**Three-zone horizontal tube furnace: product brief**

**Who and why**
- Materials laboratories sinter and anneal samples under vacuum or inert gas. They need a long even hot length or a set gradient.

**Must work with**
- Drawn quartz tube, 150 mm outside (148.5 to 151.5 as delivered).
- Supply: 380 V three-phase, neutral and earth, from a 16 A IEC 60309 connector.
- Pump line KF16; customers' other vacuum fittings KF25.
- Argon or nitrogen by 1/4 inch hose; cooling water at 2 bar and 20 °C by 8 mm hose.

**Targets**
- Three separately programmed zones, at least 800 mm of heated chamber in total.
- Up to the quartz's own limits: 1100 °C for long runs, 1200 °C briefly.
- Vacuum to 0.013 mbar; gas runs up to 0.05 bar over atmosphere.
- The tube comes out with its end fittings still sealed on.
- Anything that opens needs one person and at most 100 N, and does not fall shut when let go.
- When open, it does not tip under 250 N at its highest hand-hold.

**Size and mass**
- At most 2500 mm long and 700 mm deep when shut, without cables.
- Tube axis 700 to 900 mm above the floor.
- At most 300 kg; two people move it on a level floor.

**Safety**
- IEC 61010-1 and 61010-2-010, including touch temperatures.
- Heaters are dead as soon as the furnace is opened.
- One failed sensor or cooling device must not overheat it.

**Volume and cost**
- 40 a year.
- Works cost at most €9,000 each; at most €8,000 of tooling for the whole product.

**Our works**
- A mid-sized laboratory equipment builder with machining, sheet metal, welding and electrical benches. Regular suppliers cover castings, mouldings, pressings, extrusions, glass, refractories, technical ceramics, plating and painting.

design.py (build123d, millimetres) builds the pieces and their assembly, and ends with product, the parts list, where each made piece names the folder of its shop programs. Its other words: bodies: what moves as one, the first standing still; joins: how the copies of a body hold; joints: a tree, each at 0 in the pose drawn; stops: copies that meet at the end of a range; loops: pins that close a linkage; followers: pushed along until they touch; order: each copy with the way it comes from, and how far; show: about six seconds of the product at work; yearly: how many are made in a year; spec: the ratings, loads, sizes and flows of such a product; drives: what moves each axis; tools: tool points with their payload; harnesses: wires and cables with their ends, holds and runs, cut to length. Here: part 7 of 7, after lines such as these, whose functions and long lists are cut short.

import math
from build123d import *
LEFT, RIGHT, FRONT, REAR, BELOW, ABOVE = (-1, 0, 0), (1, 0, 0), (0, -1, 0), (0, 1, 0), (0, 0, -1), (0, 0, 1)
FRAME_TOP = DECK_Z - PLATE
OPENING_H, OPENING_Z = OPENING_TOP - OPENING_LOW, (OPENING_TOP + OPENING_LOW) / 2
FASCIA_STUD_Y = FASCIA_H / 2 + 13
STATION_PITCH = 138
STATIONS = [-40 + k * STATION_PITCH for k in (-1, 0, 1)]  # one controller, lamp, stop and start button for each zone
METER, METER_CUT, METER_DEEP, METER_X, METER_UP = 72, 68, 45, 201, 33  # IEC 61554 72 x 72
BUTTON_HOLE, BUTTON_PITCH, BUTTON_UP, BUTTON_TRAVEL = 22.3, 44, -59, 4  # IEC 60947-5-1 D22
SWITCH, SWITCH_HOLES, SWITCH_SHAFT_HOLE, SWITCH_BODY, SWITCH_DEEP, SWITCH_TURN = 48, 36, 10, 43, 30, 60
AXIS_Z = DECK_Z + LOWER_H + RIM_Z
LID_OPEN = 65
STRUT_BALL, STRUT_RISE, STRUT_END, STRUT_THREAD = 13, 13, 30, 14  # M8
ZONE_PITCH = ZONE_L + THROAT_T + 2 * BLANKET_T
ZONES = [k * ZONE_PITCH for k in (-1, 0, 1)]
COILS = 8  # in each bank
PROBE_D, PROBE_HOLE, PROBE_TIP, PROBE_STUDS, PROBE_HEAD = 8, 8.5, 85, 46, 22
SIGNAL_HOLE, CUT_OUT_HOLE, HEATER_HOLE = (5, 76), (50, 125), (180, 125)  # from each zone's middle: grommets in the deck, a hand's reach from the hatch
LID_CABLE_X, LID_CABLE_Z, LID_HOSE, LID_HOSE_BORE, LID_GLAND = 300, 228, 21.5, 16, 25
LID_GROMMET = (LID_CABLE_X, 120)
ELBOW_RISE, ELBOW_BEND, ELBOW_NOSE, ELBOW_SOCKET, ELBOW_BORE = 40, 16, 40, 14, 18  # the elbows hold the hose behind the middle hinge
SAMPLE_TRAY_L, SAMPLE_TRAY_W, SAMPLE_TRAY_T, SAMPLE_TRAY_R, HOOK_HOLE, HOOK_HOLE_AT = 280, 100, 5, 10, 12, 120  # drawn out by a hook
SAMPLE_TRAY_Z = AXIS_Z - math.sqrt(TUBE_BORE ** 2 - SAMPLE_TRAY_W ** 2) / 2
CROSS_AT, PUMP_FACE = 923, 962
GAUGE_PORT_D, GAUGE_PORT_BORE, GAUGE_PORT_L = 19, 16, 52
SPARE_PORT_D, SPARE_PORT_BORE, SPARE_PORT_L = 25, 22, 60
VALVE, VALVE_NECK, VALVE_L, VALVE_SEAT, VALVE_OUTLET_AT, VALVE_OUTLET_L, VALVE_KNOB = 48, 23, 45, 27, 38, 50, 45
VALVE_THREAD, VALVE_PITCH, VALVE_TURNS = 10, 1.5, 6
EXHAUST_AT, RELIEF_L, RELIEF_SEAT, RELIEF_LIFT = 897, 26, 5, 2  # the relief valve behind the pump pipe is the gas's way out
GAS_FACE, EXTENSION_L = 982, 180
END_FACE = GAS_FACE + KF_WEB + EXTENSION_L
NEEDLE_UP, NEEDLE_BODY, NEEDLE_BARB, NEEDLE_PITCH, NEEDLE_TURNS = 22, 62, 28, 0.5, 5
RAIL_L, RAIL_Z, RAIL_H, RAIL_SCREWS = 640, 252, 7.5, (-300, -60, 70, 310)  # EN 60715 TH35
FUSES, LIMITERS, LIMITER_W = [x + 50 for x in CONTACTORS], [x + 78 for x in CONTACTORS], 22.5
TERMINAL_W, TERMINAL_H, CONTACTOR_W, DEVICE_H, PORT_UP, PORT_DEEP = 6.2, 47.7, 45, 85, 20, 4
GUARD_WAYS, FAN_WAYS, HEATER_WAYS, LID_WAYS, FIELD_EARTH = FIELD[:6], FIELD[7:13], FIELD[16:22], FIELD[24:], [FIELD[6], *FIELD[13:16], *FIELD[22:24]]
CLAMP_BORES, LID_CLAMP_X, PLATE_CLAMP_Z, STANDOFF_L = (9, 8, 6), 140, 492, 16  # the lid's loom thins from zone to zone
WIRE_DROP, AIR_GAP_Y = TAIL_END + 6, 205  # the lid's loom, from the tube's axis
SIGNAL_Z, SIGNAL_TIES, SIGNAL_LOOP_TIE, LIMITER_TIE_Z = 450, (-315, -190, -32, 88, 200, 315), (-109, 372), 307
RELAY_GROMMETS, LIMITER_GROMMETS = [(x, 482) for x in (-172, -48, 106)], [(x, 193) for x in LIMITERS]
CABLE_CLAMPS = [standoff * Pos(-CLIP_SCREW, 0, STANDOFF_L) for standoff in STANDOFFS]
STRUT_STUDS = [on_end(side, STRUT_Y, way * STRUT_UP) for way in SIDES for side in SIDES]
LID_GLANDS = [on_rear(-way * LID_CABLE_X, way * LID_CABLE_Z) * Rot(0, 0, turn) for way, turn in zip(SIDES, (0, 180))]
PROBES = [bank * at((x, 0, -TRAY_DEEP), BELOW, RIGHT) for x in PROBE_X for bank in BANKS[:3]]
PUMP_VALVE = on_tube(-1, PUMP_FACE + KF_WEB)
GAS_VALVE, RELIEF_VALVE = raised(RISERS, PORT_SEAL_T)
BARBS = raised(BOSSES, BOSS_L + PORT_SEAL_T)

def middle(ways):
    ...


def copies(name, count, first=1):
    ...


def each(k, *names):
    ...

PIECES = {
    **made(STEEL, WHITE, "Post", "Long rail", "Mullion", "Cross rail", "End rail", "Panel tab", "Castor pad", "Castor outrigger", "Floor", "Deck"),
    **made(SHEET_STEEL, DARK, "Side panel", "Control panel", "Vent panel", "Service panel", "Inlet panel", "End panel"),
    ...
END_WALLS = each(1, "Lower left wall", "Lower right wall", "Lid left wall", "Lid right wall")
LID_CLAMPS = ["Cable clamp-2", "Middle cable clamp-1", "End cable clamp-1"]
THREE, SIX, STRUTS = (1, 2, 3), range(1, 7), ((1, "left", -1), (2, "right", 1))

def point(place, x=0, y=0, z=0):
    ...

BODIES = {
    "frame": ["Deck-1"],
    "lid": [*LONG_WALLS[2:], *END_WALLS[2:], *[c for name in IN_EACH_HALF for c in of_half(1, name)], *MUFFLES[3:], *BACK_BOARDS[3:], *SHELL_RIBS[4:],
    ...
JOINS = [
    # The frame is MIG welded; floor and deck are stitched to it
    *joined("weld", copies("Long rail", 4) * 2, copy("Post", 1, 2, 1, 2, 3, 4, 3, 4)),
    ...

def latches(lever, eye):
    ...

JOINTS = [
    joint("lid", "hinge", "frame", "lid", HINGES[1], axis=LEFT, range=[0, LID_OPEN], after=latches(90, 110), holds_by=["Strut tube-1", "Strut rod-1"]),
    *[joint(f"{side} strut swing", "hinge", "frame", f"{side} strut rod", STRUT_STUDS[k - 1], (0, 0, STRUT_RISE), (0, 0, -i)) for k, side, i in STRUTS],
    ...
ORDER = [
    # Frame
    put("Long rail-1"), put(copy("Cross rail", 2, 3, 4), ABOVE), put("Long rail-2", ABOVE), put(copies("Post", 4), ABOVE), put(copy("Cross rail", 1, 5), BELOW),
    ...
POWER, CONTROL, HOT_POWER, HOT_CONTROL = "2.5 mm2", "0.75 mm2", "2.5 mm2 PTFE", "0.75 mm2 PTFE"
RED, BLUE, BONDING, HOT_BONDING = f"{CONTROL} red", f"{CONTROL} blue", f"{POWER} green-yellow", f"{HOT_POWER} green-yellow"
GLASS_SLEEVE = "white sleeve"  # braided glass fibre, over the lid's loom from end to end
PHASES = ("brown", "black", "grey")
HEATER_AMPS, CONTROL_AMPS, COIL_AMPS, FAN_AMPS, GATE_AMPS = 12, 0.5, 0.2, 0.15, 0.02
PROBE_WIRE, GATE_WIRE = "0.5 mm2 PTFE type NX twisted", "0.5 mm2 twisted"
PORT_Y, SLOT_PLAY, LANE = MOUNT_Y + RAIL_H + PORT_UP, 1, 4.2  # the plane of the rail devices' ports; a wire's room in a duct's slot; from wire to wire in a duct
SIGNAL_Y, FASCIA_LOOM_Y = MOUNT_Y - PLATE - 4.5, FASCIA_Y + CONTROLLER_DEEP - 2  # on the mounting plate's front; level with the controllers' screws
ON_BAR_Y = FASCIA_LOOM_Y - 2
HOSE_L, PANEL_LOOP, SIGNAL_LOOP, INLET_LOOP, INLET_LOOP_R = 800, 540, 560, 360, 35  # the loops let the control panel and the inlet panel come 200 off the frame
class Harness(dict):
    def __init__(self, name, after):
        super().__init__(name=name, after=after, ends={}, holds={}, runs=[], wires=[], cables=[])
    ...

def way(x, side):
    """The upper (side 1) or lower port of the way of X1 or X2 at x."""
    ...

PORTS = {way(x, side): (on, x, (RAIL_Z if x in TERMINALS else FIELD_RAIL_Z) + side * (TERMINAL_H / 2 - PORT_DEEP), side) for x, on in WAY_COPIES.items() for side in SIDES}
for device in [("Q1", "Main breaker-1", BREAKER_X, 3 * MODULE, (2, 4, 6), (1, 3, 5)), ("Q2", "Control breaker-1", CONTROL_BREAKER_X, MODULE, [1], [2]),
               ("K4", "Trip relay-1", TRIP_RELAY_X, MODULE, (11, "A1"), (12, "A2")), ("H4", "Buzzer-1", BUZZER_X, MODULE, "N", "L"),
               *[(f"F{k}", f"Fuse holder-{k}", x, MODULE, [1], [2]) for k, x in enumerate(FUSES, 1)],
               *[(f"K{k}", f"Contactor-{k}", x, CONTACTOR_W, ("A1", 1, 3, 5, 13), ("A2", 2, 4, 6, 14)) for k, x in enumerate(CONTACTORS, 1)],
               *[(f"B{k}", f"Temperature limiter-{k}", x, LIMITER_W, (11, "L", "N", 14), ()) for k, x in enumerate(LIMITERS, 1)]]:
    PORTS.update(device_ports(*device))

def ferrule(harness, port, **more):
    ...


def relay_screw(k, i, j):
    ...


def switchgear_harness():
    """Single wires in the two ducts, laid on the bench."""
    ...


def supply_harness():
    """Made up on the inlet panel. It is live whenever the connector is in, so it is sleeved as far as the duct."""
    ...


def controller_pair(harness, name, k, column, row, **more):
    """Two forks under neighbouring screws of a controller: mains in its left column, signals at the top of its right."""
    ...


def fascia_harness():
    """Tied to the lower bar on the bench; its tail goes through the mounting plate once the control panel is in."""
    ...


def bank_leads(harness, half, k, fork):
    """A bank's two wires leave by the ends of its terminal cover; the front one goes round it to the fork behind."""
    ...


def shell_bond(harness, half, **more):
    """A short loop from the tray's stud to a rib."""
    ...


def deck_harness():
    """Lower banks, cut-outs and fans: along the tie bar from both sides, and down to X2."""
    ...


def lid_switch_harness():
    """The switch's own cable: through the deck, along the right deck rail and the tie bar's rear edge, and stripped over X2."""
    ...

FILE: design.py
def lid_harness():
    """Lugged to the upper banks while the lining is open, clamped along the lid's rear wall, and threaded down to X2 once the lid is hinged."""
    h, hinged = Harness("Lid", "Terminal lug-7"), {"after": "Hinge screw-1"}
    level = AXIS_Z + WIRE_DROP
    clamps = [h.clip(f"clamp {k}", LID_CLAMPS[k - 1], CABLE_CLAMPS[k], CLAMP_BORES[k - 1], after=LID_CLAMPS[0]) for k in THREE]
    _, _, z, _ = PORTS[way(LID_WAYS[0], 1)]
    h.end("X2", "Terminal block-5", "ferrule", (middle(LID_WAYS), PORT_Y, z + PORT_DEEP), ABOVE, pins={way(x, 1)[3:]: (x, PORT_Y, z) for x in LID_WAYS}, **hinged)
    for k, zone, clamp, colour in zip(THREE, ZONES, clamps, PHASES):
        x = zone + HEATER_HOLE[0]
        front, rear = bank_leads(h, 1, k, h.hold(f"fork {k}", (x, HEATER_HOLE[1] - 25, level), REAR))
        h.dress(f"fork {k}", (x, h.spot(clamp)[1], level), clamp)
        h.wire(f"L{k}5", front, way(LID_WAYS[2 * k - 2], 1).replace("-", "."), f"{HOT_POWER} {colour}", HEATER_AMPS)
        h.wire(f"N{k}", rear, way(LID_WAYS[2 * k - 1], 1).replace("-", "."), f"{HOT_POWER} blue", HEATER_AMPS)
    for one, other in zip(clamps, clamps[1:]):
        h.run(one, ZONE_PITCH, other, cover=GLASS_SLEEVE)
    lower, upper = (h.hold(f"elbow {k}", point(gland, ELBOW_NOSE - ELBOW_SOCKET / 2, 0, ELBOW_RISE), RIGHT, by=f"Lid gland-{k}", after=step)
                    for k, gland, step in zip((1, 2), LID_GLANDS, (hinged["after"], LID_CLAMPS[0])))
    (x, y, _), (u, v, z) = h.spot(clamps[0]), point(LID_GLANDS[1], z=ELBOW_RISE)
    bend = [point(gland, *spot) for gland in LID_GLANDS for spot in ((0, 0, ELBOW_RISE - 10), (10, 0, ELBOW_RISE))]
    h.dress(clamps[0], (x - 20, y, level), (x - 50, y - 22, z), (u, y - 22, z), *bend[2:], upper, cover=GLASS_SLEEVE)
    h.run(upper, HOSE_L, lower, cover=f"conduit {LID_HOSE_BORE}")
    x, y, z = h.spot(h.clip("plate clamp", "Cable clamp-1", CABLE_CLAMPS[0], CLAMP_BORES[0], after="Cable clamp-1"))
    h.dress(lower, *bend[1::-1], (*LID_GROMMET, AXIS_Z - LID_CABLE_Z), (*LID_GROMMET, FRAME_TOP - 10), (x, y, z + 15), "plate clamp", cover=GLASS_SLEEVE)
    h.dress("plate clamp", (x, y, z - 12), (middle(LID_WAYS), PORT_Y, z - 32), "X2")
    earth = ferrule(h, way(FIELD_EARTH[5], 1), **hinged)
    h.dress("plate clamp", (x, y, z - 12), (FIELD_EARTH[5], PORT_Y, z - 35), earth)
    h.wire("PE", "tray", earth, HOT_BONDING)
    shell_bond(h, 1, after="Earth lug-8")
    return h


def signal_harness():
    """Thermocouples and relay drives, tied to the front of the mounting plate; one loop takes them to the fascia's upper bar."""
    h, fitted = Harness("Signals", "Clip screw-3"), {"after": "@control panel"}
    y, z, bar = SIGNAL_Y, SIGNAL_Z, OPENING_Z + FASCIA_STUD_Y
    ties = [h.hold(f"tie {k}", (x, y, z), RIGHT, tie="Mounting plate-1") for k, x in enumerate(SIGNAL_TIES, 1)]
    x, low = SIGNAL_LOOP_TIE
    parting = h.hold("loop tie", (x, y - 1, low), ABOVE, tie="Mounting plate-1"), (x, y - 1, z)
    for side in (ties[:2], ties[:1:-1]):
        h.string(side)
        h.dress(*parting, side[-1])
    on_bar = [h.hold(f"bar tie {k}", (u, ON_BAR_Y, bar), RIGHT, tie="Fascia tie bar-2", **fitted)
              for k, u in enumerate((-METER_X, *[station + BUTTON_PITCH for station in STATIONS]), 1)]
    h.string(on_bar)
    h.run("loop tie", SIGNAL_LOOP, (x - 30, 40, low - 100), (x - 170, -70, low - 70), (x - 170, FASCIA_LOOM_Y + 10, bar - 30), on_bar[0], cover="spiral")
    for k, zone, first, tie in zip(THREE, ZONES, (ties[0], ties[2], ties[5]), ties[1:4]):
        x, v = zone + SIGNAL_HOLE[0], SIGNAL_HOLE[1]
        fork = h.hold(f"fork {k}", (x, v, FRAME_TOP - 12), ABOVE)
        h.dress(fork, (x, v, z + 45), (x, y, z), first)
        gap = STATIONS[k - 1] + STATION_PITCH / 2
        drive, reading = (controller_pair(h, name, k, 1, row, **fitted) for name, row in (("SSR", 2), ("TC", 0)))
        for pair in (drive, reading):
            h.dress(on_bar[k], (gap, ON_BAR_Y, bar), (gap, FASCIA_LOOM_Y, h.spot(pair)[2]), pair, cover="twisted")
        u, w = LIMITER_GROMMETS[k - 1]
        limiter = h.end(f"B{k}-TC", f"Temperature limiter-{k}", "screw", (u, PORT_Y, RAIL_Z - DEVICE_H / 2), BELOW, row=RIGHT, pitch=LIMITER_W / 4)
        h.dress(tie, (u, y, z), h.hold(f"limiter tie {k}", (u, y + 2, LIMITER_TIE_Z), ABOVE, tie="Mounting plate-1"), cover="twisted")
        h.dress(f"limiter tie {k}", (u, y + 2, LIMITER_TIE_Z - 20), (u, y - 16, w + 50), (u, y - 16, w), (u, PORT_Y, w), limiter, cover="twisted")
        for n, instrument in ((k, reading), (k + 3, limiter)):
            u, _, w = h.spot(h.end(f"TC{n}", f"Thermocouple head-{n}", "screw", point(PROBES[n - 1], 0, -3, PROBE_HEAD - 3), REAR, row=RIGHT, pitch=14))
            h.dress(f"TC{n}", (u, 35, w), (x, v, w), fork, cover="twisted")
            h.wire(f"TC{n}+", f"TC{n}.1", f"{instrument}.1", f"{PROBE_WIRE} pink")
            h.wire(f"TC{n}-", f"TC{n}.2", f"{instrument}.2", f"{PROBE_WIRE} white")
        (u, w), screws = RELAY_GROMMETS[k - 1], [relay_screw(k, i, 1) for i in (1, 0, -1)]
        gate = h.end(f"V{k}", f"Solid state relay-{k}", "fork", screws[1], ABOVE, row=REAR, pins={"3": screws[0], "4": screws[2]})
        x, v, _ = screws[1]
        h.dress(*(parting if k < 3 else [tie]), (u, y, z), (u, y - 8, w), (u, v, w), (x, v, w + 5), gate, cover="twisted")
        h.wire(f"SSR{k}+", f"{drive}.1", f"{gate}.3", f"{GATE_WIRE} violet", GATE_AMPS)
        h.wire(f"SSR{k}-", f"{drive}.2", f"{gate}.4", f"{GATE_WIRE} orange", GATE_AMPS)
    return h


HARNESSES = [switchgear_harness(), deck_harness(), lid_switch_harness(), signal_harness(), lid_harness(), fascia_harness(), supply_harness()]

product = {
    "name": "Three-zone split tube furnace, 1200 C, 150 mm tube",
    "yearly": 40,
    "pieces": PIECES,
    "bodies": BODIES,
    "joins": JOINS,
    "joints": JOINTS,
    "loops": [{"between": [f"{side} strut tube", "lid"], "at": point(STRUT_STUDS[k + 1], z=STRUT_RISE), "axis": RIGHT} for k, side, _ in STRUTS],
    "stops": [*[{"joint": "lid", "at": 0, "between": pair} for pair in map(list, zip(END_WALLS[2:], copies("Lid buffer", 2)))],
              *[{"joint": "lid", "at": LID_OPEN, "between": each(k, "Lid stay", "Stay buffer plate")} for k in (1, 2)]],
    "followers": [{"joint": "lid switch", "between": ["Lid switch plunger-1", "Lid switch tongue-1"], "toward": 1}],
    "drives": [{"joint": f"fan {k}", "by": each(k, "Fan frame", "Fan rotor"), "rated": 0.015, "peak": 0.02, "speed": 2700 * 6, "brake": False} for k in THREE],
    "tools": [{"on": "Sample tray-1", "at": [0, 0, SAMPLE_TRAY_Z + SAMPLE_TRAY_T], "payload_kg": 5}],
    "harnesses": HARNESSES,
    "order": ORDER,

    "show": [
        {"move": latches(70, 52), "seconds": 0.4}, {"move": latches(90, 110), "seconds": 0.3},
        {"move": {"lid": LID_OPEN}, "seconds": 1.5}, {"move": {"lid": 0}, "seconds": 1.3},
        {"move": latches(70, 52), "seconds": 0.3}, {"move": latches(0, 0), "seconds": 0.4},
        {"move": {"pump valve": 360 * VALVE_TURNS}, "seconds": 0.4}, {"move": {"pump valve": 0}, "seconds": 0.3},
        {"move": {"gas valve": 720, "main switch": SWITCH_TURN}, "seconds": 0.4},
        {"move": {f"start {k}": BUTTON_TRAVEL for k in THREE}, "seconds": 0.2}, {"move": {f"start {k}": 0 for k in THREE}, "seconds": 0.2},
        {"move": {f"fan {k}": 1440 for k in THREE}, "light": True, "seconds": 1, "steady": True},
    ],
    "spec": {
        "size": [2260, None, 1090],
        "grams": 230000,
        "volts": 380, "watts": 7800, "range_c": [20, 1200], "mbar": 0.013, "bar": 0.14, "meets": ["Ar", "N2", "air"],
        "vacuum": ["Quartz tube-1", *copies("Flange body", 2), *copies("End cap", 2), *copies("Port flange", 4), *copies("Gas riser", 2),
                   *each(1, "Pump pipe", "Gas pipe", "Extension pipe", "Gauge port", "Spare port")],
        "wetted": [*copies("Tube seal", 4), *copies("Cap seal", 2), *copies("Tube cushion", 2), *copies("Tube plug", 2),
                   *copies("KF25 seal", 4), *copies("Port seal", 3, 5), *each(1, "KF16 seal", "Sample tray")],
        # A tail runs from 1200 C at its coil to about 200 C at its nuts
        "hot": {**dict.fromkeys(copies("Heating coil", 6 * COILS) + copies("Coil link", 6 * (COILS - 1)), 1270),
                **dict.fromkeys(copies("Coil tail", 6) + copies("Return tail", 6), 480)},
        "flows": [{"of": "argon", "bar": 0.14, "in": point(GAS_VALVE, 1 - NEEDLE_BARB, 0, NEEDLE_UP), "out": point(PUMP_VALVE, 4 - VALVE_OUTLET_L, 0, VALVE_OUTLET_AT),
                   "open": {"gas valve": 360 * NEEDLE_TURNS, "pump valve": 360 * VALVE_TURNS}, "shut": {"gas valve": 0, "pump valve": 0}, "bore": 0.5},
                  {"of": "argon", "bar": 0.14, "in": point(GAS_VALVE, 1 - NEEDLE_BARB, 0, NEEDLE_UP), "out": point(RELIEF_VALVE, z=RELIEF_L + 18),
                   "open": {"gas valve": 360 * NEEDLE_TURNS, "relief valve": RELIEF_LIFT}, "shut": {"gas valve": 0, "relief valve": 0}, "bore": 0.5},
                  *[{"of": "water", "bar": 2, "in": point(BARBS[a], z=26), "out": point(BARBS[b], z=26), "bore": 5} for a, b in ((1, 0), (2, 3))]],
        "mates": [["Port flange-1", "KF25 flange", [-PUMP_FACE, 0, AXIS_Z], LEFT], ["Port flange-2", "KF25 flange", [GAS_FACE, 0, AXIS_Z], RIGHT],
                  ["Port flange-4", "KF25 flange", [END_FACE, 0, AXIS_Z], RIGHT], ["Spare port-1", "KF25 flange", [-CROSS_AT, 0, AXIS_Z - SPARE_PORT_L], BELOW],
                  ["Gauge port-1", "KF16 flange", [-CROSS_AT, 0, AXIS_Z + GAUGE_PORT_L], ABOVE],
                  ["Pump valve body-1", "KF16 flange", point(PUMP_VALVE, -VALVE_OUTLET_L, 0, VALVE_OUTLET_AT), BELOW]],
    },
}
